We need a pneumatic clamp cylinder for car-body welding lines. It closes a clamp arm on a welding fixture and tells the controller whether the clamp is open or shut. Customers order it as 50 mm bore, 75 mm stroke, with cushions, speed controllers and a position switch for each end. Plan on 4,000 a year. It's a mid-priced product: it has to last, but nobody pays extra for looks.

It has to drop into existing fixtures. The fixture's tongue and the clamp arm's tongue are both 16.5 mm wide (-0.1/-0.4), rounded to a 15 mm radius, with a 12 mm pin hole. The mounting pin sits 40 mm behind the bore's axis. Retracted, the two pins are 100 mm apart along the bore. The barrel swings about 30 degrees as the arm moves, and there's 180 mm of room along the bore behind the mounting pin. Keep it under 2 kg, because fitters hang it one-handed. Air is 0.1 to 1.0 MPa, proof 1.6 MPa, through Rc 1/4 hoses that may come from the front or either side. At 0.5 MPa it works against about 50 kg. Speed should be adjustable from the front, up to 400 mm/s. Some customers bolt a limit-switch bracket to the rod end, on four M5 screws in a 30 mm square.

The switches are two-wire, 24 V DC, 5 to 20 mA, IP67, on a short lead with an M12 plug. They must ignore alternating weld fields, and the fitter must be able to move them and see when they're well placed. Expect spatter and 5 to 60 °C. We have the usual pneumatics set-up: lathes, mills, grinding, assembly and leak test in house, and outside foundries, forges, sheet-metal firms, extruders, plastic and rubber moulders, platers, electronics assemblers and catalogue suppliers.

**Design reasoning**

**What the offset pin does to the loads**

The piston area is π/4 × 50² = 1,963 mm². It pushes 982 N at 0.5 MPa, twice the 50 kg load, and 1,963 N at 1.0 MPa. The pull at 0.5 MPa is 825 N. The mounting pin is 40 mm off the bore, so the force between the pins when retracted is 1,963 × √(1 + 0.4²) = 2,115 N, and 785 N of it pushes the rod sideways. These are the cases to design for, with 1.6 MPa proof pressure.

**Design decisions**

1. **Ears on the rod cover.** A clevis on the rear cover is simpler, but its pin would stand over 259 mm from the fork pin, not 100. A separate clevis bolted on would put 1,963 N × 40 mm = 79 N·m through its screws. I cast two ears into the rod cover. Between them the cover is hollowed to a 16.5 mm radius, so the 15 mm tongue end turns freely.

2. **Covers screwed into the tube.** Tie rods are the usual alternative. A 6 mm rod just clear of the 55 mm tube reaches 33.5 mm from the axis, beyond the covers' 30 mm flats, and the front pair would cross the adjusting needles. M52 × 1 threads in the tube need no such room. At proof pressure the 2.5 mm wall sees 1.6 × 50 / (2 × 2.5) = 16 MPa.

3. **Lining up ports on untimed threads.** The rod cover is screwed tight. The head cover is run in, then turned back by less than a turn until the ports line up. Two M4 set screws against the tube's end and thread adhesive lock it. The 0 to 1 mm gap gives 75 to 76 mm of stroke, and the O-ring seals anywhere in it.

4. **Guiding a rod that is pushed sideways.** Full stroke is worst for the guides. At 1.0 MPa the side force is 1,963 × 40 / 175.5 = 447 N, 161 mm ahead of the rod bush. The piston's wear ring is 59 mm behind the bush, so it carries 447 × 161 / 59 = 1,220 N and the bush 1,670 N. On 49.9 × 9.4 mm and 20 × 25 mm that is 2.6 and 3.3 MPa. Whether acetal and oil-soaked sintered bronze last at that pressure and 400 mm/s isn't shown; their wear must be worked out. The 20 mm C45 rod bends at 92 MPa in the bush. A 16 mm rod would see 179 MPa and leave no shoulder for an M16 fork thread.

5. **The rod's most stressed places.** One is the 13.8 mm thread relief at the fork. Retracted at 1.0 MPa it sees 785 N × 47 mm / 258 mm³ = 143 MPa in bending, if the tight shoulder is given no credit. The fork screws hard against that shoulder, and an M5 set screw bears in a neck of the thread at whatever angle the fork stops. The other is the 11.6 mm O-ring groove inside the piston. At full stroke it sees 1,220 N × 18 mm / 153 mm³ = 144 MPa, if the piston halves round it are given no credit.

6. **Two needles in series.** Supply air lifts a rubber flap in each cover and enters freely. Exhaust air shuts the flap and must pass the speed needle. Over about the last 11 mm a 22 mm boss enters a lip seal, and the trapped air must pass the cushion needle first. With the needles in parallel, air could bypass a shut speed needle. In series the speed needle alone can stop the travel. Both face forward, 45 degrees either side of the front port. A staked rim stops each at three turns open, so it can't be blown out.

7. **Switches on a rail.** Slots in a profiled tube would end up at any angle, because the tube's threads aren't timed. A 6 mm steel rod beside a plain round tube keeps the switches in place, and the brackets slide along it. A bonded ferrite ring in the piston is the target.

8. **Ignoring weld fields.** Each switch is to average two opposed magnetic sensors, so an alternating field that reaches both alike cancels out. A red lamp is to show the working range and a green one the best position. The model has only a bare board, so this circuit must still be designed.

**Making 4,000 a year**

- Covers: A356 in a gravity die. The slanting needle bosses can't be cored and stay solid, so they need risers. The plates have 2 degrees of draft, and turned faces have 1 mm of stock.
- Tube: drawn 6063, bored, threaded, honed and hard anodised. In steel it would weigh about 0.24 kg more.
- Rod: C45 bar, turned, ground and hard chromed. Piston halves: turned 6061. Pins: turned C45.
- Fork: investment-cast C45, with slot, holes and thread machined.
- Check plates and brass needles: turned. Check rings: moulded nitrile.
- Bracket bases and switch holders: sawn from 6063 extrusions.
- Switch rod: S355 bar with flattened, pierced ends. Switch boards: FR4, from an electronics assembler. Port stickers: die-cut film.
- Switch cases, lamp windows and wear ring: injection moulded. Lead bushes: moulded chloroprene.
- Bought: seals, O-rings, scraper, bushes, magnet, port plugs, fasteners, and leads with moulded M12 plugs.

**Leads on a swinging barrel**

The 5.5 mm leads leave the switches along the barrel and hang free. Cores go to pins 3 and 4, and a diode bridge, not in the model yet, is to accept either polarity. Air hoses need the same slack. Each cover has three ports; two are plugged.

**Assembly**

1. Fit the rod seal, bush, scraper and ear bushes to the rod cover.
2. In both covers press in the check plate, lay in the check ring, press in the cushion seal and stake it.
3. Fit O-rings and needles, stake the needles, then fit lock nuts and plugs.
4. Build the piston on the rod, with magnet, seal and wear ring.
5. Pass the rod through its cover and screw on the tube. Add the head cover, line up its ports and lock it.
6. Fit and lock the fork, then both pin sets.
7. Solder the boards to their leads, slide them into the cases and pot them.
8. Hang the brackets on the rail, screw it to the covers and set each switch by its green lamp.

In service, speed, cushions and switches adjust from outside. The rod seal sits behind a pressed bush, so changing it is a workshop job.

**Check against the brief**

- Bore and stroke: met, 50 mm and 75 to 76 mm.
- 50 kg at 0.5 MPa: met, 982 N out and 825 N back.
- Working at 0.1 MPa: to be tested; the push is 196 N before friction.
- Proof at 1.6 MPa: to be tested; tube stress is low.
- Speed adjustable from the front: met, by a needle in each cover. Up to 400 mm/s: to be tested; about 420 mm/s is estimated with needles fully open. Cushioning also needs testing.
- Tongues, pins and 30 degree swing: met, with 16.6 mm slots, 40 mm offset and 99.5 to 100.5 mm between the retracted pins, depending on the head cover's gap.
- Room behind the pin: met, at most 159.5 mm of 180.
- Hoses: met from the front and from the side without the rail. Missed on the rail's side, where its flat eyes overlap the Rc 1/4 ports; the rail must first be moved to the M4 holes on the other side.
- Limit-switch bracket: met, four M5 holes on 30 mm.
- Under 2 kg: estimated at 1.6 to 1.8 kg; to be weighed.
- Switch supply, IP67, weld fields, spatter and 5 to 60 °C: to be tested once the switches' circuit is designed.
- Movable switches with M12 plugs: met. Lamps: to be designed, then tested; the program draws the boards without their parts.
- Mid price: not costed; parts and assembly must be priced for 4,000 a year before release.
- Built to last: open. Besides guide wear, fatigue at the rod's thread relief and O-ring groove must be calculated, then a life test run under side load.

Weak spots, all still open:

- The offset pin loads the guides on every stroke, so their wear may set the life.
- The steel rail and piston rod take some of the magnet's field. Whether enough is left for the switches is to be tested.
- The needle threads engage only about 0.55 diameters. Air loads each with less than 60 N, but its lock nut pulls harder, so a tightening torque that the aluminium threads can bear must be set.

One weak spot I don't accept, and holding the arm when the air fails is missed: there is no lock, so if the supply or a hose fails, the cylinder lets go and an arm carrying 50 kg can fall on a fitter. Before release, each port in use must get a pilot-operated check valve with a hand vent, marked to be opened only once the arm is secured. The valve still has to be chosen. Its pilot, fed from the other port's hose, must open it at 0.1 MPa. The estimated 420 mm/s leaves only 20 mm/s to lose to its resistance, or the covers' air passages must grow. With the cylinder at up to 1.8 kg, the two valves must together weigh less than 0.2 kg. Then holding the loaded arm when the supply is vented, speed, weight and working at 0.1 MPa must be tested with the valves fitted. The model doesn't have these valves, their hand vents or the marking yet.

design.py (build123d, millimetres) builds the pieces and their assembly, and ends with product, the parts list, where each made piece names the folder of its shop programs. Its other words: bodies: what moves as one, the first standing still; joins: how the copies of a body hold; joints: a tree, each at 0 in the pose drawn; holds_by: the pair that keeps a setting, or hand, or load; loose: taken away before the rest moves; stops: copies that meet at the end of a range; cables: drawn only; order: each copy with the way it comes from, and how far; show: about six seconds of the product at work; stands: false if it is held, hung or bolted down; mounted: what a wall, door or bench holds; part_of: the larger machine; yearly: how many are made in a year; spec: the ratings, loads, sizes and flows of such a product; drives: what moves each axis; tools: tool points with their payload. Part 1 of 2:

FILE: design.py
"""Pneumatic clamp cylinder: 50 mm bore, 75 mm stroke, cushions and speed controllers at both ends, two weld-field switches."""
import functools
import math

from build123d import *


# ---- Main sizes. Heights run along the bore from the closed end; azimuths run from the front port toward +x.
BORE, STROKE, ROD_D = 50, 75, 20
LEAN = 30
FORK_TURN = -19
TUBE_D, TUBE_L = 55, 118
# The thread starts aren't timed. The rod cover is screwed tight; the head cover is run in, turned back by less than a turn until the
# ports line up, and locked by two set screws that bear on the tube's end. Its gap of 0 to 1, drawn at its mean, gives the stroke
# of 75 +1/0, and its O-ring seals anywhere in that gap
HEAD_GAP = 0.5
HEAD_H, NOSE_H = 20, 52  # how far each cover stands beyond the tube
PIN_D, PIN_SPAN = 12, 100  # both pins, and their distance along the bore when retracted
SLOT_W, CHEEKS_W = 16.6, 40  # fork and clevis take a tongue of 16.5 -0.1/-0.4
PIN_HOLE_CHAMFER = 0.5

# ---- Both covers. Their origin lies on the face that the tube seats on, and z points away from the tube.
DRAFT, STOCK = 2, 1  # degrees, and machining stock; gravity die, since the needle bosses can't be cored
FLAT_R = 30  # half the octagon across its flats
FLAT_STOCK = 1.2
HEAD_PLATE, ROD_PLATE = 10, 12  # plate thickness, which is also the height of the ports' axes
PORT_AZIMUTHS = (0, 90, -90)
PORT_BOSS_R = 10
PORT_D, PORT_PITCH, PORT_CORE = 13.157, 1.337, 11.45  # Rc 1/4 (ISO 7-1); the 1:16 taper is drawn parallel
PORT_THREAD_L, PORT_DEPTH, PORT_PLUG_L = 12.1, 14.2, 10
PORT_MOUTH, M4_MOUTH = 14, 4.6  # countersinks
RAIL_OFFSET, RAIL_HOLE_Z = 10.5, 4  # an M4 hole beside each port takes the switch rod
RAIL_THREAD_L, RAIL_HOLE_DEPTH = 7, 8.5
M4, M4_PITCH, M4_CORE, M4_CLEAR = 4, 0.7, 3.3, 4.5
NEEDLE_AZIMUTH, PAD_R, PAD_FACE = 45, 6.5, 32  # speed needle right of the port, cushion needle left of it
ROD_CUSHION_Z, ROD_SPEED_Z = 6, 9.5
NEEDLE_D, NEEDLE_PITCH, NEEDLE_CORE = 8, 0.75, 7.25
NEEDLE_THREAD_L, NEEDLE_CORE_L = 8, 9.2
NEEDLE_BORE, NEEDLE_BORE_DRILL, NEEDLE_BORE_L, SEAT_D = 6.5, 6.3, 16.8, 3.3
# The air's way. Supply: port, feed drilling, gallery behind the check plate, past the check ring and the cushion seal into the bore.
# Exhaust: bore, central chamber, speed needle, bypass, gallery, port. Once the piston's boss shuts the cushion seal, the bore reaches
# the chamber only by the bleed and the cushion needle, so the two needles lie in series.
# Drillings: diameter, radius at the entry (the bleed's is where it meets the needle's bore), degrees outward. Bleed and bypass meet the needles' bores between seat and O-ring
FEED, BYPASS, BLEED_D, BLEED_R, BLEED_SLANT = (3.5, 14.2, 12), (3.5, 14.6, 18), 2.1, 17.6, -10
SPIGOT_L, SPIGOT_D, SPIGOT_PITCH = 13, 52, 1  # M52 x 1 into the tube, locked with thread adhesive
SPIGOT_THREAD_L, RELIEF_W, RELIEF_D, PILOT_D = 6.5, 2, 50.4, 49.9
GASKET_Z, GASKET_GROOVE_D, GROOVE_W, CORD = -11, 47.6, 2, 1.5  # O-ring 47 x 1.5
FACE_RELIEF_D, FACE_RELIEF = 45, 0.5  # lets air behind the piston on its stop
CUSHION_SEAL_D, CUSHION_SEAL_H, POCKET_D, POCKET_FLOOR, CHAMBER_D = 34, 5, 32, 0.8, 22
# Once needles and cushion seal are in, a ring punch stakes a rim over each: the rim's bore, the dent's inside diameter and its width
STAKE_T, NEEDLE_STAKE, SEAL_STAKE = 0.8, (6.8, 8.4, 0.8), (32.8, 35, 1.3)
INNER_FACE = -SPIGOT_L + FACE_RELIEF
CUSHION_SEAL_Z = INNER_FACE + STAKE_T
CORE_DRAFT, BLEND, CAST_EDGE_R = 2, 1.5, 1

# ---- Head cover
HUB_R, HUB_H, HUB_TOP_R, HUB_TOP_H = 22, 14, 14, 18
CHAMBER_FLOOR = 15
LOCK_AZIMUTH, LOCK_R = 157.5, 27.3  # the two set screws, in the plate's rear corners

# ---- Check valve, the same in both covers. The origin lies on the plate's valve face
CHECK_BORE, CHECK_HUB_D, CHECK_T, CHECK_L, CHECK_PRESS = 22.8, 24.6, 2, 5.7, 0.06
CHECK_HOLE_D, CHECK_HOLE_R, CHECK_HOLES = 1.8, 13.6, 12
FLAP_D, FLAP_T, FLAP_PRELOAD, BEAD_D, BEAD_H = 23.4, 0.8, 0.1, 30, 2.1  # the cushion seal squeezes the bead to 1.8
CHECK_Z = POCKET_FLOOR - CHECK_L

# ---- Rod cover
NOSE_R, NOSE_DRAFT, LOBE_R, LOBE_PITCH, LOBE_BLEND = 18.2, 0.8, 5.4, 30, 4
LOBE_HOLE_D, LOBE_HOLE_CORE, LOBE_THREAD_L, LOBE_HOLE_DEPTH = 5, 4.2, 10, 13  # M5 for a limit switch bracket
LOBE_HOLE_MOUTH = 6.2
PIVOT_Y, PIVOT_Z, EAR_R = 40, 20.5, 15  # the clevis lies behind the barrel
EAR_ROOT_X, EAR_OUT_X, EAR_PAD_Y = 9.5, 21.6, 24
EAR_BUSH_D, EAR_BUSH_L = 14, 10
TONGUE_ROOM_R = 16.5
ROD_PARTING = PIVOT_Z - EAR_R
RIB_W, RIB_TOP_W, RIB_TOP = 4.4, 3.2, 36.5
CHAMBER_TOP, ROD_CLEAR_D = 15.5, 20.6
ROD_SEAL_D, ROD_SEAL_Z, ROD_SEAL_W, ROD_SEAL_H = 26, 17.5, 5, 4.5  # an open counterbore, which the bush closes
BUSH_D, BUSH_L, SCRAPER_D, SCRAPER_H, SCRAPER_PRESS = 28, 25, 30, 4, 0.1
BUSH_PRESS, CUSHION_SEAL_PRESS = 0.05, 0.25  # oversize of the bushes and of the seals' rubber rims
BUSH_BORE = ROD_D + 0.03  # F7 as sold; pressed in on a sizing mandrel, it closes to 20 H8
BUSH_Z, CORES_MEET = ROD_SEAL_Z + ROD_SEAL_W, ROD_SEAL_Z + STOCK

# ---- Tube
TUBE_THREAD_L, TUBE_CORE_D, TUBE_CORE_L, TUBE_LEAD_IN = 6.7, 51.1, 7.6, 1.3  # the fitted piston seal, 50.8 across, clears the crests
LABEL_Z, LABEL_L, LABEL_FROM, LABEL_ARC, FILM = 54, 46, -15, 56, 0.2
STICKER_D, TAB_W, TAB_REACH = 20, 6, 15

# ---- Piston. The halves' origin lies on the face where they meet
PISTON_D, HEAD_HALF_T, ROD_HALF_T = 49.2, 11, 6
BOSS_D, BOSS_L, BOSS_NOSE_D, BOSS_NOSE_L = 22, 15, 20, 2.5  # cushion bosses
PISTON_GROOVE_D, PISTON_GROOVE_Z, PISTON_GROOVE_W = 44, 1.1, 3.2
MAGNET_POCKET_D, MAGNET_POCKET_L, PISTON_PILOT_L, PISTON_PILOT_PLAY = 42, 6.7, 1.5, 0.04
MAGNET_ID, MAGNET_T, MAGNET_PLAY = 26, 5, 0.2  # glued; the halves clamp on the hub inside it
BAND_SEAT_D, BAND_SEAT_L, RIM_GAP = 47, 9.6, 0.1
BAND_D, BAND_L, BAND_GAP = 49.9, 9.4, 2
SPANNER_HOLE_D, SPANNER_HOLE_R, SPANNER_HOLE_DEPTH = 4, 19, 2.2

# ---- Piston rod. Its origin is the end inside the piston
ROD_PLAY = 0.06  # f7 once it is chromed
STUB_D, STUB_L, STUB_THREAD_L, ROD_PITCH = 14, 46, 22, 1.5  # M14 x 1.5, 20 N m, locked with thread adhesive
STUB_PLAY, STUB_LEAD_IN, STUB_GROOVE_Z, STUB_GROOVE_D = 0.04, 0.8, 37, 11.6  # O-ring 11.5 x 1.5
SHANK_L, TIP_D, TIP_L, TIP_RELIEF_W = 147, 16, 27.5, 3  # M16 x 1.5 into the fork
FLATS_AF, FLATS_L, FLATS_AZIMUTH = 17, 14, 33
FORK_SCREW_D, FORK_SCREW_CORE, FORK_SCREW_L, FORK_SCREW_Z = 5, 4.2, 12, 22  # from the fork's lower end
TIP_NECK_D, TIP_NECK_W = 12, 5.2

# ---- Fork. Its origin is the end of the boss
FORK_BOSS_D, FORK_BOSS_L, FORK_DEPTH, FORK_L = 29.5, 16, 30, 62.5
FORK_TIP_CHAMFER, FORK_TIP_R, FORK_EDGE_R, SLOT_FLOOR = 5, 3, 1, 28

# ---- Pin sets
PIN_L, PIN_PLAY, PIN_CHAMFER, COTTER_HOLE_D, COTTER_SPAN = 58, 0.05, 1, 3.2, 48.6
WASHER_D, WASHER_ID, WASHER_T, WASHER_PLAY = 26, 12.5, 2.3, 0.2
COTTER_D, COTTER_L, COTTER_EYE_W, COTTER_EYE_H, COTTER_OPEN = 2.8, 25, 5.6, 6.4, 25
COTTER_GRIP = 10  # the legs' straight length: all four are pushed home and opened just behind the pin

# ---- Needle. Its origin is the tip
NEEDLE_L, NUT_AF, NUT_H = 23, 13, 5
NEEDLE_TIP_D, NEEDLE_STEM_D, NEEDLE_CONE_L, NEEDLE_STEM_L = 2.2, 4.4, 3, 4.8
NEEDLE_LAND_D, NEEDLE_LAND_L, NEEDLE_GROOVE_D, NEEDLE_GROOVE_Z = 6.4, 11.6, 4.1, 6.75  # O-ring 4 x 1.5
NEEDLE_NECK_D = 6.2  # the staked rim lies in this neck, and stops the needle at fully open with its O-ring still in the bore
# Degrees from shut: the speed and cushion needles as set (about 150 and 55 mm/s), and fully open (420 mm/s)
SPEED_SET, CUSHION_SET, NEEDLE_OPEN = 240, 90, 1080
DRIVER_SLOT_W, DRIVER_SLOT_DEPTH = 1.2, 1.8

# ---- Switch rod
RAIL_D, RAIL_END, RAIL_FLAT_L, SPACER_D, SPACER_L = 6, 4.5, 9, 7, 3
RAIL_EYE_D = 4.8  # takes up the head cover's gap
RAIL_FLAT_T, RAIL_FLAT_W, RAIL_BLEND_L = 0.4 * RAIL_D, 1.96 * RAIL_D, 1.2 * RAIL_D
RAIL_L = HEAD_GAP + TUBE_L + 2 * (RAIL_HOLE_Z + RAIL_END)
SPRING_WASHER_T, PLAIN_WASHER_T = 0.9, 0.8

# ---- Switch brackets. The base's origin lies on the switch rod, the holder's on the tube; z runs toward mid-stroke
ROD_END_GAP, HEAD_END_GAP = 10.5, 8.5  # from each cover to its bracket
SWITCH_AZIMUTH, BASE_TILT = -45, 17
BASE_L, BASE_TOP, BASE_BACK, BASE_SHOULDER, BASE_HEEL, BASE_PEAK = 18, 13, -12, 9, -4.5, -4.5
HOOK_BACK, HOOK_TIP = -4.5, 2  # the mouth passes the switch rod with 0.5 to spare
SET_SCREW_Y, SET_SCREW_PITCH, SET_SCREW_L, HOLDER_SCREW_X = 1, 9.5, 8, 1
HOLDER_SCREW_L, HOLDER_SCREW_HEAD, HOLDER_SCREW_TURN = 10, (7, 2.6), 60
HOLDER_L, HOLDER_HALF_W, HOLDER_FLOOR, HOLDER_WALL_H, FLANGE_T = 31, 6.5, 1.6, 7.5, 1.5
CHANNEL_HALF_W, CHANNEL_H, LIPS_HALF_W = 5.35, 2.9, 4.45  # T-slot for the switch's foot
GUSSET_X, GUSSET_END = -12.5, 29.5

# ---- Switch. Its origin is the middle of the nose's lower edge; y points away from the tube
CASE_L, CASE_W, CASE_H, CASE_WALL, CASE_DRAFT = 31, 8.5, 14, 1, 0.6
FOOT_W, FOOT_H, JACK_LIFT = 10.3, 2.5, 0.4  # the jack screw lifts the foot against the lips
NOSE_L, JACK_Z, JACK_D, JACK_L, JACK_HEAD_D, JACK_CLEAR_D = 7.6, 3.8, 2.5, 10, 5.6, 2.8
JACK_SCREW_HEAD = (5, 2.1)
INSERT_HOLE_D, INSERT_D, INSERT_L = 3.2, 3.3, 4  # the insert is drawn without its knurl, which is 3.5 across and melts in
WINDOW_Z, WINDOW_L, WINDOW_H = 7.6, 7, 3
NOSE_GROOVE_Y, NOSE_GROOVE_W, NOSE_GROOVE_L, NOSE_GROOVE_DEPTH = 6.2, 1, 6.5, 0.6
# The case is open at the rear. The board is soldered to the lead outside it, and slides in with the lead's bush, between ribs
LEAD_D, LEAD_Y, SLEEVE_D, SLEEVE_L = 5.5, 8.5, 7.6, 4.5
TAIL_W, TAIL_Z, TAIL_R = 5.6, 23, 2  # the bush's tail closes a cut-out in the roof
STOPPER_Z, CORES_HOLE_D, SHEATH_Z = 28.3, 4.4, 31.8  # where the bush begins in the case, and the sheath in the bush
LEAD_GRIP = 0.2  # the bush is stretched over the sheath and glued to it
BOARD_L, BOARD_H, BOARD_T, BOARD_Y, BOARD_Z = 21.5, 12, 1, 0.9, 7.7
GUIDE_T, GUIDE_PLAY = 0.8, 0.1  # ribs each side of the board, on the nose's wall and under the roof
CORE_X, CORE_PITCH = 18.8, 2.4  # the board's holes for the lead
POTTING_T = 1.8  # clear resin fills the case; it is drawn only where it closes it

# ---- M12 x 1 plug, A-coded (IEC 61076-2-101). Its origin is the front end
PLUG_L, PLUG_D, PLUG_THREAD_D, PLUG_THREAD_L, PLUG_RING_L, PLUG_GRIP_END = 41, 14.5, 12, 10, 16, 29
PLUG_CUP_D, PLUG_CUP_BORE, PLUG_PIN_R, CAP_BORE, CAP_FLOOR = 10, 8.4, 2.5, 11.7, 1
CAP_D, CAP_FRONT_D, CAP_STEP_Z = 14.2, 13, 3
PLUG_PIN_DEPTH, PLUG_PIN_D, PLUG_PIN_L = 8, 1, 6  # under the cap
PLUG_LIES = [((-72, -63), -28, 0), ((-115, -22), -5, 8)]

# ---- Heights that follow
TUBE_Z = HEAD_H + HEAD_GAP
ROD_COVER_Z = TUBE_Z + TUBE_L
TRAVEL = HEAD_GAP + TUBE_L - 2 * SPIGOT_L - HEAD_HALF_T - ROD_HALF_T  # from stop to stop
PISTON_Z = HEAD_H + SPIGOT_L + HEAD_HALF_T
ROD_Z = PISTON_Z + ROD_HALF_T + BOSS_L - STUB_L
SHOULDER = STUB_L + SHANK_L
ROD_L = SHOULDER + TIP_L
FORK_Z = ROD_Z + SHOULDER
FORK_PIN_Z = ROD_COVER_Z + PIVOT_Z + PIN_SPAN - FORK_Z
RAIL_X = -(FLAT_R + SPACER_L + RAIL_FLAT_T / 2)
RAIL_AZIMUTH = math.degrees(math.atan2(RAIL_X, RAIL_OFFSET))
UP = (Align.CENTER, Align.CENTER, Align.MIN)
DOWN = (Align.CENTER, Align.CENTER, Align.MAX)


def sin(degrees):
    return math.sin(math.radians(degrees))


def cos(degrees):
    return math.cos(math.radians(degrees))


def tan(degrees):
    return math.tan(math.radians(degrees))


def radial(azimuth, r, z):
    """A plane that faces outward at radius r and height z; its y runs along the bore."""
    return Plane(origin=(r * sin(azimuth), -r * cos(azimuth), z), x_dir=(cos(azimuth), sin(azimuth), 0), z_dir=(sin(azimuth), -cos(azimuth), 0))


def outline(points, plane=Plane.XY):
    """A closed sketch through (x, y) or (x, y, corner radius)."""
    with BuildSketch(plane) as sketch:
        with BuildLine():
            Polyline(*[p[:2] for p in points], close=True)
        make_face()
        for x, y, radius in (p for p in points if len(p) > 2):
            fillet(vertices().sort_by_distance((x, y, 0))[0], radius)
    return sketch.sketch


def section(points, plane=Plane.XY):
    """Half a section through (diameter, z), to be revolved about the plane's normal."""
    return outline([(p[0] / 2, *p[1:]) for p in points], Plane(origin=plane.origin, x_dir=plane.x_dir, z_dir=-plane.y_dir))


def bored(steps, plane):
    """A stepped hole through (diameter, depth) that enters at the plane's origin."""
    with BuildPart() as hole:
        revolve(section([(0, 1), (steps[0][0], 1), *[(d, -depth) for d, depth in steps]], plane), Axis(plane.origin, plane.z_dir))
    return hole.part


def skim(plane, width, height):
    """The stock that is milled off in front of a plane."""
    with BuildPart() as stock:
        with Locations(plane):
            Box(width, height, 2, align=UP)
    return stock.part


def point(d, to_d=0):
    """Length of a 118 degree drill point."""
    return (d - to_d) / 2 / tan(59)


def blind_thread(d, core, thread_l, depth, mouth=0):
    """Steps of a tapped hole; mouth is its countersink's diameter."""
    entry = [(mouth, 0), (d, (mouth - d) / 2)] if mouth else [(d, 0)]
    return [*entry, (d, thread_l), (core, thread_l), (core, depth), (0, depth + point(core))]


# ======================================================================== covers
PORT_HOLE = blind_thread(PORT_D, PORT_CORE, PORT_THREAD_L, PORT_DEPTH, PORT_MOUTH)
RAIL_HOLE = blind_thread(M4, M4_CORE, RAIL_THREAD_L, RAIL_HOLE_DEPTH, M4_MOUTH)
SEAT_EDGE = NEEDLE_BORE_L + point(NEEDLE_BORE_DRILL, SEAT_D)
SEAT_DEPTH = PAD_FACE - CHAMBER_D / 2 + 0.2
NEEDLE_HOLE = [*blind_thread(NEEDLE_D, NEEDLE_CORE, NEEDLE_THREAD_L, NEEDLE_CORE_L)[:-1], (NEEDLE_BORE, NEEDLE_CORE_L + point(NEEDLE_CORE, NEEDLE_BORE)),
               (NEEDLE_BORE, NEEDLE_BORE_L - 0.5), (NEEDLE_BORE_DRILL, NEEDLE_BORE_L - 0.5), (NEEDLE_BORE_DRILL, NEEDLE_BORE_L),
               (SEAT_D, SEAT_EDGE), (SEAT_D, SEAT_DEPTH), (0, SEAT_DEPTH + point(SEAT_D))]
SPIGOT = [(PILOT_D - 0.6, -SPIGOT_L), (PILOT_D, -SPIGOT_L + 0.5), (PILOT_D, -SPIGOT_THREAD_L), (SPIGOT_D - 1.4, -SPIGOT_THREAD_L),
          (SPIGOT_D, -SPIGOT_THREAD_L + 0.7), (SPIGOT_D, 0)]
SEAL_MOUTH = [(CUSHION_SEAL_D + 0.8, INNER_FACE), (CUSHION_SEAL_D, INNER_FACE + 0.7)]
CUSHION_BORE = [(FACE_RELIEF_D, -SPIGOT_L), (FACE_RELIEF_D, INNER_FACE), *SEAL_MOUTH, (CUSHION_SEAL_D, CUSHION_SEAL_Z + CUSHION_SEAL_H),
                (POCKET_D + 0.4, CUSHION_SEAL_Z + CUSHION_SEAL_H), (POCKET_D, CUSHION_SEAL_Z + CUSHION_SEAL_H + 0.4), (POCKET_D, POCKET_FLOOR), (CHAMBER_D, POCKET_FLOOR)]
HEAD_BORE = [*CUSHION_BORE, (CHAMBER_D, CHAMBER_FLOOR - 1)]
ROD_BORE = [*CUSHION_BORE, (CHAMBER_D, CHAMBER_TOP), (ROD_CLEAR_D, CHAMBER_TOP)]
NOSE_BORE = [(ROD_CLEAR_D, ROD_SEAL_Z), (ROD_SEAL_D, ROD_SEAL_Z), (ROD_SEAL_D, BUSH_Z - 0.8), (ROD_SEAL_D + 0.6, BUSH_Z), (BUSH_D, BUSH_Z),
             (BUSH_D, NOSE_H - SCRAPER_H - 0.5), (BUSH_D + 0.6, NOSE_H - SCRAPER_H), (SCRAPER_D, NOSE_H - SCRAPER_H), (SCRAPER_D, NOSE_H - 0.5), (SCRAPER_D + 0.6, NOSE_H)]
# Grooves: (diameter at the bottom, diameter that they are cut from, z from, z to)
SPIGOT_GROOVES = [(GASKET_GROOVE_D, PILOT_D, GASKET_Z - GROOVE_W / 2, GASKET_Z + GROOVE_W / 2), (RELIEF_D, SPIGOT_D, -RELIEF_W, 0)]
# The head cover is turned over in the product, so its left and right are changed.
HEAD_COVER = {"hand": -1, "port_z": HEAD_PLATE, "speed_z": HEAD_PLATE, "cushion_z": HEAD_PLATE}
ROD_COVER = {"hand": 1, "port_z": ROD_PLATE, "speed_z": ROD_SPEED_Z, "cushion_z": ROD_CUSHION_Z}
LOCK_FACES = [Plane(radial(side * LOCK_AZIMUTH, LOCK_R, HEAD_PLATE).origin) for side in (1, -1)]


def groove(bottom_d, from_d, z0, z1):
    return section([(bottom_d, z0), (from_d, z0), (from_d, z1), (bottom_d, z1)])


def needle_faces(cover):
    """The pads of the speed needle and the cushion needle."""
    return [radial(cover["hand"] * NEEDLE_AZIMUTH, PAD_FACE, cover["speed_z"]), radial(-cover["hand"] * NEEDLE_AZIMUTH, PAD_FACE, cover["cushion_z"])]


def rail_face(cover, azimuth):
    """Where the switch rod's screw enters the flat at that azimuth."""
    across = RAIL_OFFSET * (cover["hand"] if azimuth == 0 else -sin(azimuth))
    flat = radial(azimuth, FLAT_R, RAIL_HOLE_Z)
    return flat.shift_origin(flat.from_local_coords((across, 0)))


def drilling(azimuth, d, r, slant, start_z, end_z):
    """(entry, diameter, depth) of a slanted hole that enters at radius r."""
    start, end = radial(azimuth, r, start_z).origin, radial(azimuth, r + (end_z - start_z) * tan(slant), end_z).origin
    return Plane(start, z_dir=start - end), d, (end - start).length


def air_drillings(cover):
    """The bleed, the bypass, and a feed to each port."""
    azimuth = cover["hand"] * NEEDLE_AZIMUTH
    bleed_r = BLEED_R - (cover["cushion_z"] - NEEDLE_BORE / 2 - INNER_FACE) * tan(BLEED_SLANT)
    return [drilling(-azimuth, BLEED_D, bleed_r, BLEED_SLANT, INNER_FACE, cover["cushion_z"] - 2),
            drilling(azimuth, *BYPASS, POCKET_FLOOR, cover["speed_z"] - 1.5),
            *[drilling(port, *FEED, POCKET_FLOOR, cover["port_z"] - 2) for port in PORT_AZIMUTHS]]


def drafted_octagon(flats, diagonals, parting, low, high):
    """An octagonal prism that is widest at the parting; flats is the distance of the three faces with ports."""
    with BuildPart() as prism:
        with BuildSketch(Plane.XY.offset(parting)) as plan:
            with Locations((0, (diagonals - flats) / 2)):
                Rectangle(2 * flats, flats + diagonals)
            Rectangle(2 * diagonals, 2 * diagonals, rotation=45, mode=Mode.INTERSECT)
        extrude(plan.sketch, amount=low - parting, taper=DRAFT)
        if high > parting:
            extrude(plan.sketch, amount=high - parting, taper=DRAFT)
    return prism.part


def blended_boss(r, plate):
    """The section of a boss, blended into a plate whose top lies that far above its axis."""
    with BuildSketch() as boss:
        Circle(r)
        with Locations((0, plate)):
            Rectangle(2 * (r + BLEND) + 1, 1, align=(Align.CENTER, Align.MAX))
        fillet([v for v in vertices() if abs(v.Y - plate) < 0.01 and abs(v.X) < r + 0.1], BLEND)
    return boss.sketch


def cover_blank(cover, parting):
    """What both castings share: plate, port bosses, needle pads and spigot."""
    port_z = cover["port_z"]
    with BuildPart() as bosses:
        for azimuth in PORT_AZIMUTHS:
            extrude(radial(azimuth, 0, port_z) * blended_boss(PORT_BOSS_R, 0), amount=FLAT_R + 2)
        for face in needle_faces(cover):
            if face.origin.Z + PAD_R > port_z + BLEND:
                extrude(face * blended_boss(PAD_R, port_z - face.origin.Z), amount=-PAD_FACE + CHAMBER_D / 2)
        add(drafted_octagon(FLAT_R + FLAT_STOCK, FLAT_R, parting, -STOCK, port_z + PORT_BOSS_R + 1), mode=Mode.INTERSECT)
    with BuildPart() as pads:
        for face in needle_faces(cover):
            drop = face.origin.Z - parting
            with BuildSketch(face.offset(2)):
                Circle(PAD_R)
                if drop:  # drawn down to the parting
                    flare = PAD_R + drop * tan(DRAFT)
                    Polygon((-flare, -drop), (flare, -drop), (PAD_R, 0), (-PAD_R, 0), align=None)
                    with Locations((0, -drop)):
                        Circle(flare)
            extrude(amount=-PAD_FACE + CHAMBER_D / 2)
        add(drafted_octagon(FLAT_R + 10, PAD_FACE + FLAT_STOCK, parting, -STOCK, port_z + PORT_BOSS_R), mode=Mode.INTERSECT)
    with BuildPart() as blank:
        add(drafted_octagon(FLAT_R + FLAT_STOCK, FLAT_R, parting, -STOCK, port_z))
        add(bosses.part)
        add(pads.part)
        root_d = SPIGOT_D + 2 * STOCK + 0.4
        revolve(section([(0, -SPIGOT_L - STOCK), (PILOT_D + 2 * STOCK, -SPIGOT_L - STOCK), (PILOT_D + 2 * STOCK + 0.3, -SPIGOT_THREAD_L - 1.5),
                         (root_d - 0.4, -SPIGOT_THREAD_L - STOCK), (root_d, -STOCK, BLEND), (root_d + 2 * BLEND + 0.4, -STOCK), (root_d + 2 * BLEND + 0.4, 0), (0, 0)]), Axis.Z)
    return blank.part


def core_steps(steps):
    """A stepped core with draft and rounded shoulders through (diameter at its root, z from, z to), as a section."""
    return [p for d, z0, z1 in steps for p in ((d, z0), (d - 2 * abs(z1 - z0) * tan(CORE_DRAFT), z1, STOCK))]


def spigot_core(end_z):
    """The core that forms cushion pocket and chamber."""
    return core_steps([(POCKET_D - 2 * STOCK, -SPIGOT_L - STOCK, POCKET_FLOOR - STOCK), (CHAMBER_D - 2 * STOCK, POCKET_FLOOR - STOCK, end_z)])


@functools.cache
def head_cover_casting():
    with BuildPart() as casting:
        add(cover_blank(HEAD_COVER, HEAD_PLATE))
        foot = 2 * (HUB_R + BLEND + 0.5)
        revolve(section([(0, HEAD_PLATE - 1), (foot, HEAD_PLATE - 1), (foot, HEAD_PLATE), (2 * HUB_R, HEAD_PLATE, BLEND), (2 * HUB_R - 0.6, HUB_H, 2),
                         (2 * HUB_TOP_R, HUB_TOP_H, 3), (0, HUB_TOP_H)]), Axis.Z)
        revolve(section([(0, -SPIGOT_L - STOCK), *spigot_core(CHAMBER_FLOOR), (0, CHAMBER_FLOOR)]), Axis.Z, mode=Mode.SUBTRACT)
    return casting.part


def clevis_ear():
    """The right ear as cast, with its root along the nose."""
    top, inner = PIVOT_Z + EAR_R, SLOT_W / 2 - STOCK - 2 * EAR_R * tan(1)
    with BuildPart() as ear:
        plan = [(EAR_ROOT_X, -RIB_W / 2), (EAR_OUT_X, -RIB_W / 2), (EAR_OUT_X, PIVOT_Y + EAR_R + 2), (inner, PIVOT_Y + EAR_R + 2),
                (inner, FLAT_R + 2), (EAR_ROOT_X, FLAT_R + 0.5)]
        extrude(outline(plan, Plane.XY.offset(ROD_PARTING)), amount=top - ROD_PARTING, dir=(0, 0, 1), taper=1)
        fillet(edges().group_by(Axis.Z)[-1].sort_by(Axis.X)[-1], CAST_EDGE_R)
        with BuildSketch(Plane.YZ):
            with Locations((PIVOT_Y, PIVOT_Z)):
                Circle(EAR_R)
                Rectangle(PIVOT_Y + RIB_W, 2 * EAR_R, align=(Align.MAX, Align.CENTER))
        extrude(amount=EAR_OUT_X + 1, mode=Mode.INTERSECT)
    return ear.part


def tongue_room():
    with BuildPart() as room:
        with Locations((0, PIVOT_Y, PIVOT_Z)):
            Cylinder(TONGUE_ROOM_R, 2 * EAR_ROOT_X + 4, rotation=(0, 90, 0))
    return room.part


def lobed_nose():
    """The nose with its four lobes, blended into the plate."""
    with BuildPart() as nose:
        for z in (ROD_PLATE - 1, NOSE_H + STOCK):
            less = (z - ROD_PLATE) * tan(NOSE_DRAFT)
            with BuildSketch(Plane.XY.offset(z)):
                Circle(NOSE_R - less)
                for turn in (45, -45):
                    SlotCenterToCenter(LOBE_PITCH * math.sqrt(2), 2 * (LOBE_R - less), rotation=turn)
                fillet([v for v in vertices() if math.hypot(v.X, v.Y) < NOSE_R + 1], LOBE_BLEND + less)
        loft(ruled=True)
        with Locations((0, 0, ROD_PLATE)):
            Cylinder(FLAT_R - 1, 2, align=DOWN)
        fillet(faces().filter_by(Plane.XY).sort_by(Axis.Z)[1].inner_wires()[0].edges(), BLEND)
        add(tongue_room(), mode=Mode.SUBTRACT)
    return nose.part


@functools.cache
def rod_cover_casting():
    with BuildPart() as casting:
        add(cover_blank(ROD_COVER, ROD_PARTING))
        add(tongue_room(), mode=Mode.SUBTRACT)
        ear = clevis_ear()
        add([ear, ear.mirror(Plane.YZ)])
        # the ears' roots are blended into the side bosses and the plate
        roots = edges().filter_by_position(Axis.Z, ROD_PLATE - 0.1, ROD_PLATE + PORT_BOSS_R).filter_by_position(Axis.Y, 0, EAR_PAD_Y)
        fillet([e for e in roots if abs(abs(e.center().X) - EAR_OUT_X) < 0.4], BLEND)
        add(lobed_nose())
        # a rib over each port
        for azimuth in PORT_AZIMUTHS:
            reach, top = (NOSE_R, RIB_TOP) if azimuth == 0 else (EAR_OUT_X - 0.2, PIVOT_Z + EAR_R - 1)
            for z, r, w in ((ROD_PLATE + PORT_BOSS_R - 1, FLAT_R - 1, RIB_W - 0.4), (top, reach, RIB_TOP_W - 0.4)):
                with BuildSketch(Plane.XY.offset(z).rotated((0, 0, azimuth))):
                    RectangleRounded(w, r, CAST_EDGE_R, align=(Align.CENTER, Align.MAX))
            loft(ruled=True)
        inner, outer = spigot_core(CORES_MEET), core_steps([(BUSH_D - 2 * STOCK, NOSE_H + STOCK, CORES_MEET)])
        revolve(section([(0, -SPIGOT_L - STOCK), *inner[:-1], inner[-1][:2], *outer[::-1], (0, NOSE_H + STOCK)]), Axis.Z, mode=Mode.SUBTRACT)
    return casting.part


def cover_cuts(cover):
    """What is machined from both castings: spigot, three flats, ports, screw holes, needle seats and air drillings."""
    with BuildPart() as spigot:
        revolve(section([(0, -SPIGOT_L - 1), (0, -SPIGOT_L), *SPIGOT, (4 * FLAT_R, 0), (4 * FLAT_R, -SPIGOT_L - 1)]), Axis.Z)
        for sizes in SPIGOT_GROOVES:
            revolve(groove(*sizes), Axis.Z)
    cuts = [spigot.part]
    for azimuth in PORT_AZIMUTHS:
        flat = radial(azimuth, FLAT_R, cover["port_z"])
        cuts += [skim(flat, FLAT_R, 3 * PORT_BOSS_R), bored(PORT_HOLE, flat), bored(RAIL_HOLE, rail_face(cover, azimuth))]
    for face in needle_faces(cover):
        cuts += [skim(face, 3 * PAD_R, 4 * PAD_R), bored(NEEDLE_HOLE, face)]
    return cuts + [bored([(d, 0), (d, depth), (0, depth + point(d))], entry) for entry, d, depth in air_drillings(cover)]


def stake(face, rim, dent_d, dent_w):
    """A rim that a ring punch has pushed in from a face, and the punch's dent, which has the same volume."""
    axis = Axis(face.origin, face.z_dir)
    with BuildPart() as lip:
        revolve(section([(d, -depth) for d, depth in rim], face), axis)
    dent_depth = 2 * lip.part.volume / (math.pi * (dent_d + dent_w) * dent_w)
    with BuildPart() as dent:
        revolve(section([(dent_d, 0), (dent_d + dent_w, -dent_depth), (dent_d + 2 * dent_w, 0)], face), axis)
    return lip.part, dent.part


def stakes(cover):
    """The rims over both needles and over the cushion seal, each with its dent."""
    needle_rim = [(NEEDLE_STAKE[0], 0), (NEEDLE_D, 0), (NEEDLE_D, STAKE_T), (NEEDLE_STAKE[0], STAKE_T)]
    seal_rim = [(SEAL_STAKE[0], 0), *[(d, z - INNER_FACE) for d, z in SEAL_MOUTH], (CUSHION_SEAL_D, STAKE_T), (SEAL_STAKE[0], STAKE_T)]
    return [*[stake(face, needle_rim, *NEEDLE_STAKE[1:]) for face in needle_faces(cover)],
            stake(Plane((0, 0, INNER_FACE), z_dir=(0, 0, -1)), seal_rim, *SEAL_STAKE[1:])]


@functools.cache
def machined_head_cover():
    with BuildPart() as cover:
        add(head_cover_casting())
        revolve(section([(0, -SPIGOT_L), *HEAD_BORE, (0, HEAD_BORE[-1][1])]), Axis.Z, mode=Mode.SUBTRACT)
        for cut in cover_cuts(HEAD_COVER):
            add(cut, mode=Mode.SUBTRACT)
        for face in LOCK_FACES:
            with Locations(face):
                Cylinder(M4 / 2, HEAD_PLATE, align=DOWN, mode=Mode.SUBTRACT)
    return cover.part


def make_head_cover():
    with BuildPart() as cover:
        add(machined_head_cover())
        for rim, dent in stakes(HEAD_COVER):
            add(dent, mode=Mode.SUBTRACT)
            add(rim)
    return cover.part


LOBE_PLACES = [(x * LOBE_PITCH / 2, y * LOBE_PITCH / 2) for x, y in ((1, 1), (-1, 1), (-1, -1), (1, -1))]


@functools.cache
def machined_rod_cover():
    with BuildPart() as cover:
        add(rod_cover_casting())
        revolve(section([(0, -SPIGOT_L), *ROD_BORE, *NOSE_BORE, (2 * FLAT_R, NOSE_H), (2 * FLAT_R, NOSE_H + 1), (0, NOSE_H + 1)]), Axis.Z, mode=Mode.SUBTRACT)
        for cut in cover_cuts(ROD_COVER):
            add(cut, mode=Mode.SUBTRACT)
        for x, y in LOBE_PLACES:
            add(bored(blind_thread(LOBE_HOLE_D, LOBE_HOLE_CORE, LOBE_THREAD_L, LOBE_HOLE_DEPTH, LOBE_HOLE_MOUTH), Plane((x, y, NOSE_H))), mode=Mode.SUBTRACT)
        # clevis: slot, washer faces and bush seats
        with Locations((0, FLAT_R + 0.2, PIVOT_Z)):
            Box(SLOT_W, 2 * EAR_R, 3 * EAR_R, align=(Align.CENTER, Align.MIN, Align.CENTER), mode=Mode.SUBTRACT)
        for side in (1, -1):
            with Locations((side * (CHEEKS_W / 2 + 1), EAR_PAD_Y, PIVOT_Z)):
                Box(2, 3 * EAR_R, 3 * EAR_R, align=(Align.CENTER, Align.MIN, Align.CENTER), mode=Mode.SUBTRACT)
            seat = [(EAR_BUSH_D + 2 * PIN_HOLE_CHAMFER, 0), (EAR_BUSH_D, PIN_HOLE_CHAMFER), (EAR_BUSH_D, CHEEKS_W / 2), (0, CHEEKS_W / 2)]
            add(bored(seat, Plane((side * CHEEKS_W / 2, PIVOT_Y, PIVOT_Z), z_dir=(side, 0, 0))), mode=Mode.SUBTRACT)
    return cover.part


def make_rod_cover():
    with BuildPart() as cover:
        add(machined_rod_cover())
        for rim, dent in stakes(ROD_COVER):
            add(dent, mode=Mode.SUBTRACT)
            add(rim)
    return cover.part


# ======================================================================== barrel
TUBE_MOUTH = [(SPIGOT_D, 0), (SPIGOT_D, TUBE_THREAD_L), (TUBE_CORE_D, TUBE_THREAD_L), (TUBE_CORE_D, TUBE_CORE_L), (BORE, TUBE_CORE_L + TUBE_LEAD_IN)]


def make_tube():
    with BuildPart() as tube:
        Cylinder(TUBE_D / 2, TUBE_L, align=UP)
        revolve(section([(0, 0), *TUBE_MOUTH, *[(d, TUBE_L - z) for d, z in TUBE_MOUTH[::-1]], (0, TUBE_L)]), Axis.Z, mode=Mode.SUBTRACT)
    return tube.part


# The plate's rim is pressed into the cushion pocket, and its hub stands on the pocket's floor; exhaust air presses it on.
CHECK_PLATE = [(POCKET_D + CHECK_PRESS, 0), (POCKET_D + CHECK_PRESS, CHECK_T - 0.4), (POCKET_D - 0.4, CHECK_T), (CHECK_HUB_D, CHECK_T), (CHECK_HUB_D, CHECK_L)]


def make_check_plate():
    with BuildPart() as plate:
        revolve(section([(CHECK_BORE, 0), *CHECK_PLATE, (CHECK_BORE, CHECK_L)]), Axis.Z)
        with PolarLocations(CHECK_HOLE_R, CHECK_HOLES):
            Hole(CHECK_HOLE_D / 2)
    return plate.part


# A flat flap, held by its bead and clear of rod and boss. Supply air lifts it; exhaust air lays it on the plate's holes.
CHECK_RING = [(FLAP_D, -FLAP_PRELOAD), (BEAD_D, 0), (POCKET_D, 0), (POCKET_D - 0.2, BEAD_H), (BEAD_D + 0.2, BEAD_H), (BEAD_D, FLAP_T), (FLAP_D, FLAP_T - FLAP_PRELOAD)]


def make_check_ring():
    with BuildPart() as ring:
        revolve(section(CHECK_RING), Axis.Z)
    return ring.part


NEEDLE = [(NEEDLE_TIP_D, 0), (NEEDLE_STEM_D, NEEDLE_CONE_L), (NEEDLE_STEM_D, NEEDLE_STEM_L), (NEEDLE_LAND_D - 0.6, NEEDLE_STEM_L), (NEEDLE_LAND_D, NEEDLE_STEM_L + 0.3),
          (NEEDLE_LAND_D, NEEDLE_LAND_L), (NEEDLE_D - 1, NEEDLE_LAND_L), (NEEDLE_D, NEEDLE_LAND_L + 0.5), (NEEDLE_D, NEEDLE_L - 0.5), (NEEDLE_D - 1, NEEDLE_L)]
NEEDLE_GROOVE = (NEEDLE_GROOVE_D, NEEDLE_LAND_D, NEEDLE_GROOVE_Z - GROOVE_W / 2, NEEDLE_GROOVE_Z + GROOVE_W / 2)
TIP_SHUT = SEAT_EDGE + (SEAT_D - NEEDLE_TIP_D) / (NEEDLE_STEM_D - NEEDLE_TIP_D) * NEEDLE_CONE_L  # the tip's depth under the pad
NEEDLE_NECK = (NEEDLE_NECK_D, NEEDLE_D, TIP_SHUT - STAKE_T - NEEDLE_PITCH * NEEDLE_OPEN / 360, TIP_SHUT + 0.2)


def make_needle():
    with BuildPart() as needle:
        revolve(section([(0, 0), *NEEDLE, (0, NEEDLE_L)]), Axis.Z)
        for sizes in (NEEDLE_GROOVE, NEEDLE_NECK):
            revolve(groove(*sizes), Axis.Z, mode=Mode.SUBTRACT)
        with Locations((0, 0, NEEDLE_L)):
            Box(DRIVER_SLOT_W, 2 * NEEDLE_D, DRIVER_SLOT_DEPTH, align=DOWN, mode=Mode.SUBTRACT)
    return needle.part


def sticker_outline():
    with BuildSketch() as plan:
        Circle(STICKER_D / 2)
        Polygon((-TAB_W, STICKER_D / 2 - 3), (TAB_W, STICKER_D / 2 - 3), (TAB_W / 3, TAB_REACH), (-TAB_W / 3, TAB_REACH), align=None)
        fillet(vertices().group_by(Axis.Y)[-1], 2)
        fillet([v for v in vertices() if v.Y < STICKER_D / 2], 2)
    return plan.sketch


def make_port_sticker():
    with BuildPart() as sticker:
        extrude(sticker_outline(), amount=FILM)
    return sticker.part


def make_label():
    with BuildPart() as label:
        revolve(groove(TUBE_D, TUBE_D + FILM, 0, LABEL_L), Axis.Z, LABEL_ARC)
    return label.part


# ======================================================================== piston, rod and fork
def cushion_boss(face):
    return [(BOSS_D, face), (BOSS_D, face + BOSS_L - BOSS_NOSE_L), (BOSS_NOSE_D, face + BOSS_L)]


MAGNET_HUB_D, PISTON_PILOT_D = MAGNET_ID - MAGNET_PLAY, MAGNET_POCKET_D - PISTON_PILOT_PLAY
# Each half's outside, from the joint to the rim's far edge
ROD_HALF = [(MAGNET_HUB_D - 0.8, -MAGNET_POCKET_L), (MAGNET_HUB_D, 0.4 - MAGNET_POCKET_L), (MAGNET_HUB_D, -PISTON_PILOT_L), (PISTON_PILOT_D - 0.6, -PISTON_PILOT_L),
            (PISTON_PILOT_D, 0.3 - PISTON_PILOT_L), (PISTON_PILOT_D, 0), (PISTON_D - 0.6, 0), (PISTON_D, 0.3), (PISTON_D, ROD_HALF_T - 0.3), (PISTON_D - 0.6, ROD_HALF_T)]
HEAD_HALF = [(BAND_SEAT_D - 0.6, RIM_GAP), (BAND_SEAT_D, RIM_GAP + 0.3), (BAND_SEAT_D, BAND_SEAT_L), (PISTON_D, BAND_SEAT_L), (PISTON_D, HEAD_HALF_T - 0.3),
             (PISTON_D - 0.6, HEAD_HALF_T)]
PISTON_GROOVE = (PISTON_GROOVE_D, PISTON_D, PISTON_GROOVE_Z, PISTON_GROOVE_Z + PISTON_GROOVE_W)
STUB_MOUTH = [(STUB_D + 2 * STUB_LEAD_IN * tan(30), ROD_HALF_T + BOSS_L), (STUB_D, ROD_HALF_T + BOSS_L - STUB_LEAD_IN)]
MAGNET_POCKET = [(MAGNET_POCKET_D + 0.4, RIM_GAP), (MAGNET_POCKET_D, RIM_GAP + 0.2), (MAGNET_POCKET_D, MAGNET_POCKET_L), (STUB_D, MAGNET_POCKET_L)]


def make_rod_side_piston():
    with BuildPart() as half:
        revolve(section([(STUB_D, -MAGNET_POCKET_L), *ROD_HALF, *cushion_boss(ROD_HALF_T), *STUB_MOUTH]), Axis.Z)
        revolve(groove(*PISTON_GROOVE), Axis.Z, mode=Mode.SUBTRACT)
    return half.part


def make_head_side_piston():
    with BuildPart() as half:
        revolve(section([*MAGNET_POCKET[::-1], *HEAD_HALF, *cushion_boss(HEAD_HALF_T), (STUB_D, HEAD_HALF_T + BOSS_L)]), Axis.Z)
        for side in (1, -1):  # for a pin spanner
            hole = [(SPANNER_HOLE_D, 0), (SPANNER_HOLE_D, SPANNER_HOLE_DEPTH), (0, SPANNER_HOLE_DEPTH + point(SPANNER_HOLE_D))]
            add(bored(hole, Plane((side * SPANNER_HOLE_R, 0, HEAD_HALF_T))), mode=Mode.SUBTRACT)
    return half.part


def make_wear_ring():
    with BuildPart() as band:
        revolve(groove(BAND_SEAT_D, BAND_D, 0, BAND_L), Axis.Z)
        with Locations((BAND_D / 2, 0, 0)):
            Box(BAND_D / 4, BAND_GAP, 3 * BAND_L, mode=Mode.SUBTRACT)
    return band.part


SHANK_D = ROD_D - ROD_PLAY
STUB = [(STUB_D - 2, 0), (STUB_D, 1), (STUB_D, STUB_THREAD_L), (STUB_D - STUB_PLAY, STUB_THREAD_L), (STUB_D - STUB_PLAY, STUB_L), (SHANK_D - 0.6, STUB_L), (SHANK_D, STUB_L + 0.3)]
TIP = [(SHANK_D, SHOULDER - 1.5), (SHANK_D - 1, SHOULDER), (TIP_D, SHOULDER), (TIP_D, ROD_L - 1), (TIP_D - 2, ROD_L)]
STUB_GROOVE = (STUB_GROOVE_D, STUB_D, STUB_GROOVE_Z - GROOVE_W / 2, STUB_GROOVE_Z + GROOVE_W / 2)
TIP_RELIEF = (TIP_D - 2.2, TIP_D, SHOULDER, SHOULDER + TIP_RELIEF_W)
TIP_NECK = (TIP_NECK_D, TIP_D, SHOULDER + FORK_SCREW_Z - TIP_NECK_W / 2, SHOULDER + FORK_SCREW_Z + TIP_NECK_W / 2)


def make_piston_rod():
    with BuildPart() as rod:
        revolve(section([(0, 0), *STUB, *TIP, (0, ROD_L)]), Axis.Z)
        for sizes in (STUB_GROOVE, TIP_RELIEF, TIP_NECK):
            revolve(groove(*sizes), Axis.Z, mode=Mode.SUBTRACT)
        with Locations(*[(0, side * (FLATS_AF + ROD_D) / 2, SHOULDER) for side in (1, -1)]):
            Box(ROD_D, ROD_D, FLATS_L, align=DOWN, mode=Mode.SUBTRACT)
    return rod.part


@functools.cache
def fork_casting():
    half, foot = FORK_DEPTH / 2, FORK_BOSS_D + 2 * BLEND + 1
    with BuildPart() as boss:  # blended into the block as far as that reaches
        revolve(section([(0, -STOCK), (FORK_BOSS_D, -STOCK), (FORK_BOSS_D, FORK_BOSS_L, BLEND), (foot, FORK_BOSS_L), (foot, FORK_BOSS_L + 1), (0, FORK_BOSS_L + 1)]), Axis.Z)
        Box(CHEEKS_W, FORK_DEPTH, 2 * FORK_L, mode=Mode.INTERSECT)
    with BuildPart() as casting:
        side = [(-half, FORK_BOSS_L), (half, FORK_BOSS_L), (half, FORK_L - FORK_TIP_CHAMFER, FORK_TIP_R), (half - FORK_TIP_CHAMFER, FORK_L, FORK_TIP_R),
                (-half + FORK_TIP_CHAMFER, FORK_L, FORK_TIP_R), (-half, FORK_L - FORK_TIP_CHAMFER, FORK_TIP_R)]
        extrude(outline(side, Plane.YZ), amount=CHEEKS_W / 2, both=True)
        fillet([e for e in casting.edges() if abs(e.center().X) > CHEEKS_W / 2 - 1], FORK_EDGE_R)
        add(boss.part)
        inner = SLOT_W / 2 - 0.8
        slot = [(-inner, SLOT_FLOOR + 0.8, 1), (inner, SLOT_FLOOR + 0.8, 1), (inner, FORK_L + 1), (-inner, FORK_L + 1)]
        extrude(outline(slot, Plane.XZ), amount=FORK_DEPTH, both=True, mode=Mode.SUBTRACT)
    return casting.part


FORK_SCREW_FACE = Plane((CHEEKS_W / 2, 0, FORK_SCREW_Z), z_dir=(1, 0, 0))


def make_fork():
    with BuildPart() as fork:
        add(fork_casting())
        end = [(0, -1), (FORK_BOSS_D + 2, -1), (FORK_BOSS_D + 2, 1.8), (FORK_BOSS_D - 1.6, 0), (TIP_D, 0), (TIP_D, SLOT_FLOOR + 2), (0, SLOT_FLOOR + 2)]
        revolve(section(end), Axis.Z, mode=Mode.SUBTRACT)
        slot = [(-SLOT_W / 2, SLOT_FLOOR, FORK_EDGE_R), (SLOT_W / 2, SLOT_FLOOR, FORK_EDGE_R), (SLOT_W / 2, FORK_L + 1), (-SLOT_W / 2, FORK_L + 1)]
        extrude(outline(slot, Plane.XZ), amount=FORK_DEPTH, both=True, mode=Mode.SUBTRACT)
        for side in (1, -1):
            hole = [(PIN_D + 2 * PIN_HOLE_CHAMFER, 0), (PIN_D, PIN_HOLE_CHAMFER), (PIN_D, CHEEKS_W / 2), (0, CHEEKS_W / 2)]
            add(bored(hole, Plane((side * CHEEKS_W / 2, 0, FORK_PIN_Z), z_dir=(side, 0, 0))), mode=Mode.SUBTRACT)
        add(bored([(FORK_SCREW_D, 0), (FORK_SCREW_D, CHEEKS_W / 2), (0, CHEEKS_W / 2)], FORK_SCREW_FACE), mode=Mode.SUBTRACT)
    return fork.part


def make_pin():
    with BuildPart() as pin:
        Cylinder((PIN_D - PIN_PLAY) / 2, PIN_L)
        chamfer(pin.edges().filter_by(GeomType.CIRCLE), PIN_CHAMFER)
        with Locations(*[(0, 0, side * COTTER_SPAN / 2) for side in (1, -1)]):
            Cylinder(COTTER_HOLE_D / 2, 2 * PIN_D, rotation=(90, 0, 0), mode=Mode.SUBTRACT)
    return pin.part

# ======================================================================== switch gear
def make_switch_rod():
    """Along z from its middle; the ends are hammered flat across x."""
    end = RAIL_L / 2
    with BuildPart() as rail:
        Cylinder(RAIL_D / 2, RAIL_L - 2 * (RAIL_FLAT_L + RAIL_BLEND_L))
        for side in (1, -1):
            with BuildSketch(Plane.XY.offset(side * (end - RAIL_FLAT_L - RAIL_BLEND_L))):
                Circle(RAIL_D / 2)
            with BuildSketch(Plane.XY.offset(side * (end - RAIL_FLAT_L))) as flat:
                SlotOverall(RAIL_FLAT_W, RAIL_FLAT_T, rotation=90)
            loft(ruled=True)
            extrude(flat.sketch, amount=side * RAIL_FLAT_L)
            with Locations((0, 0, side * (end - RAIL_END))):
                Cylinder(RAIL_EYE_D / 2, RAIL_D, rotation=(0, 90, 0), mode=Mode.SUBTRACT)
    return rail.part


RAIL_R = math.hypot(RAIL_X, RAIL_OFFSET)
BASE_IN_HOLDER = Pos(RAIL_R * sin(RAIL_AZIMUTH - SWITCH_AZIMUTH), RAIL_R * cos(RAIL_AZIMUTH - SWITCH_AZIMUTH) - TUBE_D / 2) * Rot(0, 0, -BASE_TILT)


def on_base(x, y):
    """A point of the base's section, in the holder's."""
    place = (BASE_IN_HOLDER * Pos(x, y)).position
    return place.X, place.Y


def meets_wall(x, y):
    """Where the base's level y meets the holder's upright line x, in the base's section."""
    return (x - on_base(0, y)[0]) / cos(BASE_TILT), y


BASE_SECTION = [(BASE_BACK, BASE_HEEL, 1.5), (HOOK_BACK, BASE_HEEL, 0.5), (HOOK_BACK, RAIL_D / 2 + 0.1, 2), (RAIL_D / 2, RAIL_D / 2 + 0.1, 2.8), (RAIL_D / 2, -1.3),
                (HOOK_TIP, -2.7), (HOOK_TIP, BASE_HEEL, 0.5), (5.5, BASE_HEEL, 1), (*meets_wall(-HOLDER_HALF_W - 0.1, 0.5), 1),
                (*meets_wall(-HOLDER_HALF_W - 0.1, BASE_TOP), 0.6), (BASE_PEAK, BASE_TOP, 0.5), (BASE_BACK, BASE_SHOULDER, 0.5)]
SET_SCREW_FACES = [Plane((BASE_BACK, SET_SCREW_Y, (BASE_L + side * SET_SCREW_PITCH) / 2), z_dir=(-1, 0, 0)) for side in (1, -1)]
HOLDER_SCREW_FACE = Plane((HOLDER_SCREW_X, BASE_TOP, BASE_L / 2), z_dir=(0, 1, 0))


def make_bracket_base():
    with BuildPart() as base:
        extrude(outline(BASE_SECTION), amount=BASE_L, dir=(0, 0, 1))
        for face in SET_SCREW_FACES:
            add(bored([(M4 + 1, 0), (M4, 0.5), (M4, -BASE_BACK - 1), (0, -BASE_BACK - 1)], face), mode=Mode.SUBTRACT)
        add(bored([(M4, 0), (M4, BASE_TOP), (0, BASE_TOP)], HOLDER_SCREW_FACE), mode=Mode.SUBTRACT)
    return base.part


LIP_Y = HOLDER_FLOOR + CHANNEL_H
HOLDER_SECTION = [(-HOLDER_HALF_W, 0, 0.5), (HOLDER_HALF_W, 0, 0.5), (HOLDER_HALF_W, HOLDER_WALL_H, 0.5), (LIPS_HALF_W, HOLDER_WALL_H, 0.4), (LIPS_HALF_W, LIP_Y),
                  (CHANNEL_HALF_W, LIP_Y), (CHANNEL_HALF_W, HOLDER_FLOOR), (-CHANNEL_HALF_W, HOLDER_FLOOR), (-CHANNEL_HALF_W, LIP_Y), (-LIPS_HALF_W, LIP_Y),
                  (*on_base(*meets_wall(-LIPS_HALF_W, BASE_TOP + FLANGE_T)), 0.5), (*on_base(BASE_PEAK, BASE_TOP + FLANGE_T), 0.4), (*on_base(BASE_PEAK, BASE_TOP), 0.4),
                  (*on_base(*meets_wall(-HOLDER_HALF_W, BASE_TOP)), 0.5)]
FLANGE_X = on_base(BASE_PEAK, BASE_TOP)[0]
GUSSET_CUT = [(FLANGE_X - 1, BASE_L), (GUSSET_X, BASE_L, 3.5), (-HOLDER_HALF_W - 0.6, GUSSET_END), (-HOLDER_HALF_W - 0.6, HOLDER_L + 1), (FLANGE_X - 1, HOLDER_L + 1)]
FLANGE_SCREW_FACE = Plane(BASE_IN_HOLDER * HOLDER_SCREW_FACE.offset(FLANGE_T).location)


def make_switch_holder():
    with BuildPart() as holder:
        extrude(outline(HOLDER_SECTION), amount=HOLDER_L, dir=(0, 0, 1))
        extrude(outline(GUSSET_CUT, Plane.XZ), amount=3 * BASE_TOP, both=True, mode=Mode.SUBTRACT)
        add(bored([(M4_CLEAR, 0), (M4_CLEAR, FLANGE_T + 1), (0, FLANGE_T + 1)], FLANGE_SCREW_FACE), mode=Mode.SUBTRACT)
    return holder.part


def case_level(y):
    """A plane across the switch at height y: its x runs along the switch, its y across."""
    return Plane((0, y, 0), x_dir=(0, 0, 1), z_dir=(0, 1, 0))


def case_block(z0, z1, width, y0, y1, draft=CASE_DRAFT):
    """A drafted block of the switch, from y0 to y1."""
    with BuildPart() as block:
        with BuildSketch(case_level(y0)):
            with Locations(((z0 + z1) / 2, 0)):
                Rectangle(z1 - z0, width)
        extrude(amount=y1 - y0, taper=draft)
    return block.part


@functools.cache
def case_room():
    """The hollow, less the ribs that guide the board."""
    roof = CASE_H - CASE_WALL
    with BuildPart() as room:
        add(case_block(NOSE_L, CASE_L + 1, CASE_W - 2 * CASE_WALL, 0, roof))
        fillet(edges().group_by(Axis.Y)[1] + edges().group_by(Axis.Y)[2], CASE_WALL * 0.3)
        guide_x = BOARD_T / 2 + GUIDE_PLAY + GUIDE_T / 2
        for side in (1, -1):
            add(Pos(side * guide_x, 0) * case_block(NOSE_L - GUIDE_T, NOSE_L + GUIDE_T, GUIDE_T, roof, POTTING_T + 5, 0.5), mode=Mode.SUBTRACT)
            add(Pos(side * guide_x, 0) * case_block(WINDOW_Z + WINDOW_L + 0.5, TAIL_Z - 0.5, GUIDE_T, roof, roof - GUIDE_T), mode=Mode.SUBTRACT)
    return room.part


def roof_cut_out():
    plan = [(TAIL_Z, -TAIL_W / 2, TAIL_R), (CASE_L, -TAIL_W / 2), (CASE_L, TAIL_W / 2), (TAIL_Z, TAIL_W / 2, TAIL_R)]
    with BuildPart() as cut_out:
        extrude(outline(plan, case_level(CASE_H)), amount=CASE_WALL, dir=(0, -1, 0))
    return cut_out.part


JACK_HEAD_Y = JACK_L - JACK_LIFT
JACK_HOLE = [(JACK_HEAD_D + 0.2, 0), (JACK_HEAD_D, CASE_H - JACK_HEAD_Y + 1), (JACK_CLEAR_D + 0.1, CASE_H - JACK_HEAD_Y + 1), (JACK_CLEAR_D, CASE_H - INSERT_L),
             (INSERT_HOLE_D, CASE_H - INSERT_L), (INSERT_HOLE_D, CASE_H), (0, CASE_H)]
JACK_FACE = Plane((0, CASE_H, JACK_Z), z_dir=(0, 1, 0))


def nose_groove():
    with BuildPart() as cut:
        with Locations((0, NOSE_GROOVE_Y, -1)):
            Box(2 * CASE_W, NOSE_GROOVE_W, NOSE_GROOVE_L + 1, align=(Align.CENTER, Align.MIN, Align.MIN))
        with Locations((0, 0, NOSE_GROOVE_DEPTH)):
            Box(CASE_W - 2 * NOSE_GROOVE_DEPTH, 2 * CASE_H, CASE_L, align=UP, mode=Mode.SUBTRACT)
    return cut.part


def make_switch_case():
    with BuildPart() as case:
        add(case_block(0, CASE_L, CASE_W, 0, CASE_H))
        fillet(edges().group_by(Axis.Y)[-1], CASE_WALL / 2)
        add(case_block(0, CASE_L, FOOT_W, 0, FOOT_H))
        add(case_room(), mode=Mode.SUBTRACT)
        add(roof_cut_out(), mode=Mode.SUBTRACT)
        add(nose_groove(), mode=Mode.SUBTRACT)
        add(bored(JACK_HOLE, JACK_FACE), mode=Mode.SUBTRACT)
        add(case_block(WINDOW_Z - 0.1, WINDOW_Z + WINDOW_L + 0.1, 2 * CASE_W, CASE_H + 1, CASE_H - WINDOW_H, 1), mode=Mode.SUBTRACT)
    return case.part


def board_room():
    with BuildPart() as room:
        with Locations((0, BOARD_Y, BOARD_Z)):
            Box(BOARD_T, BOARD_H + GUIDE_PLAY, BOARD_L, align=(Align.CENTER, Align.MIN, Align.MIN))
    return room.part
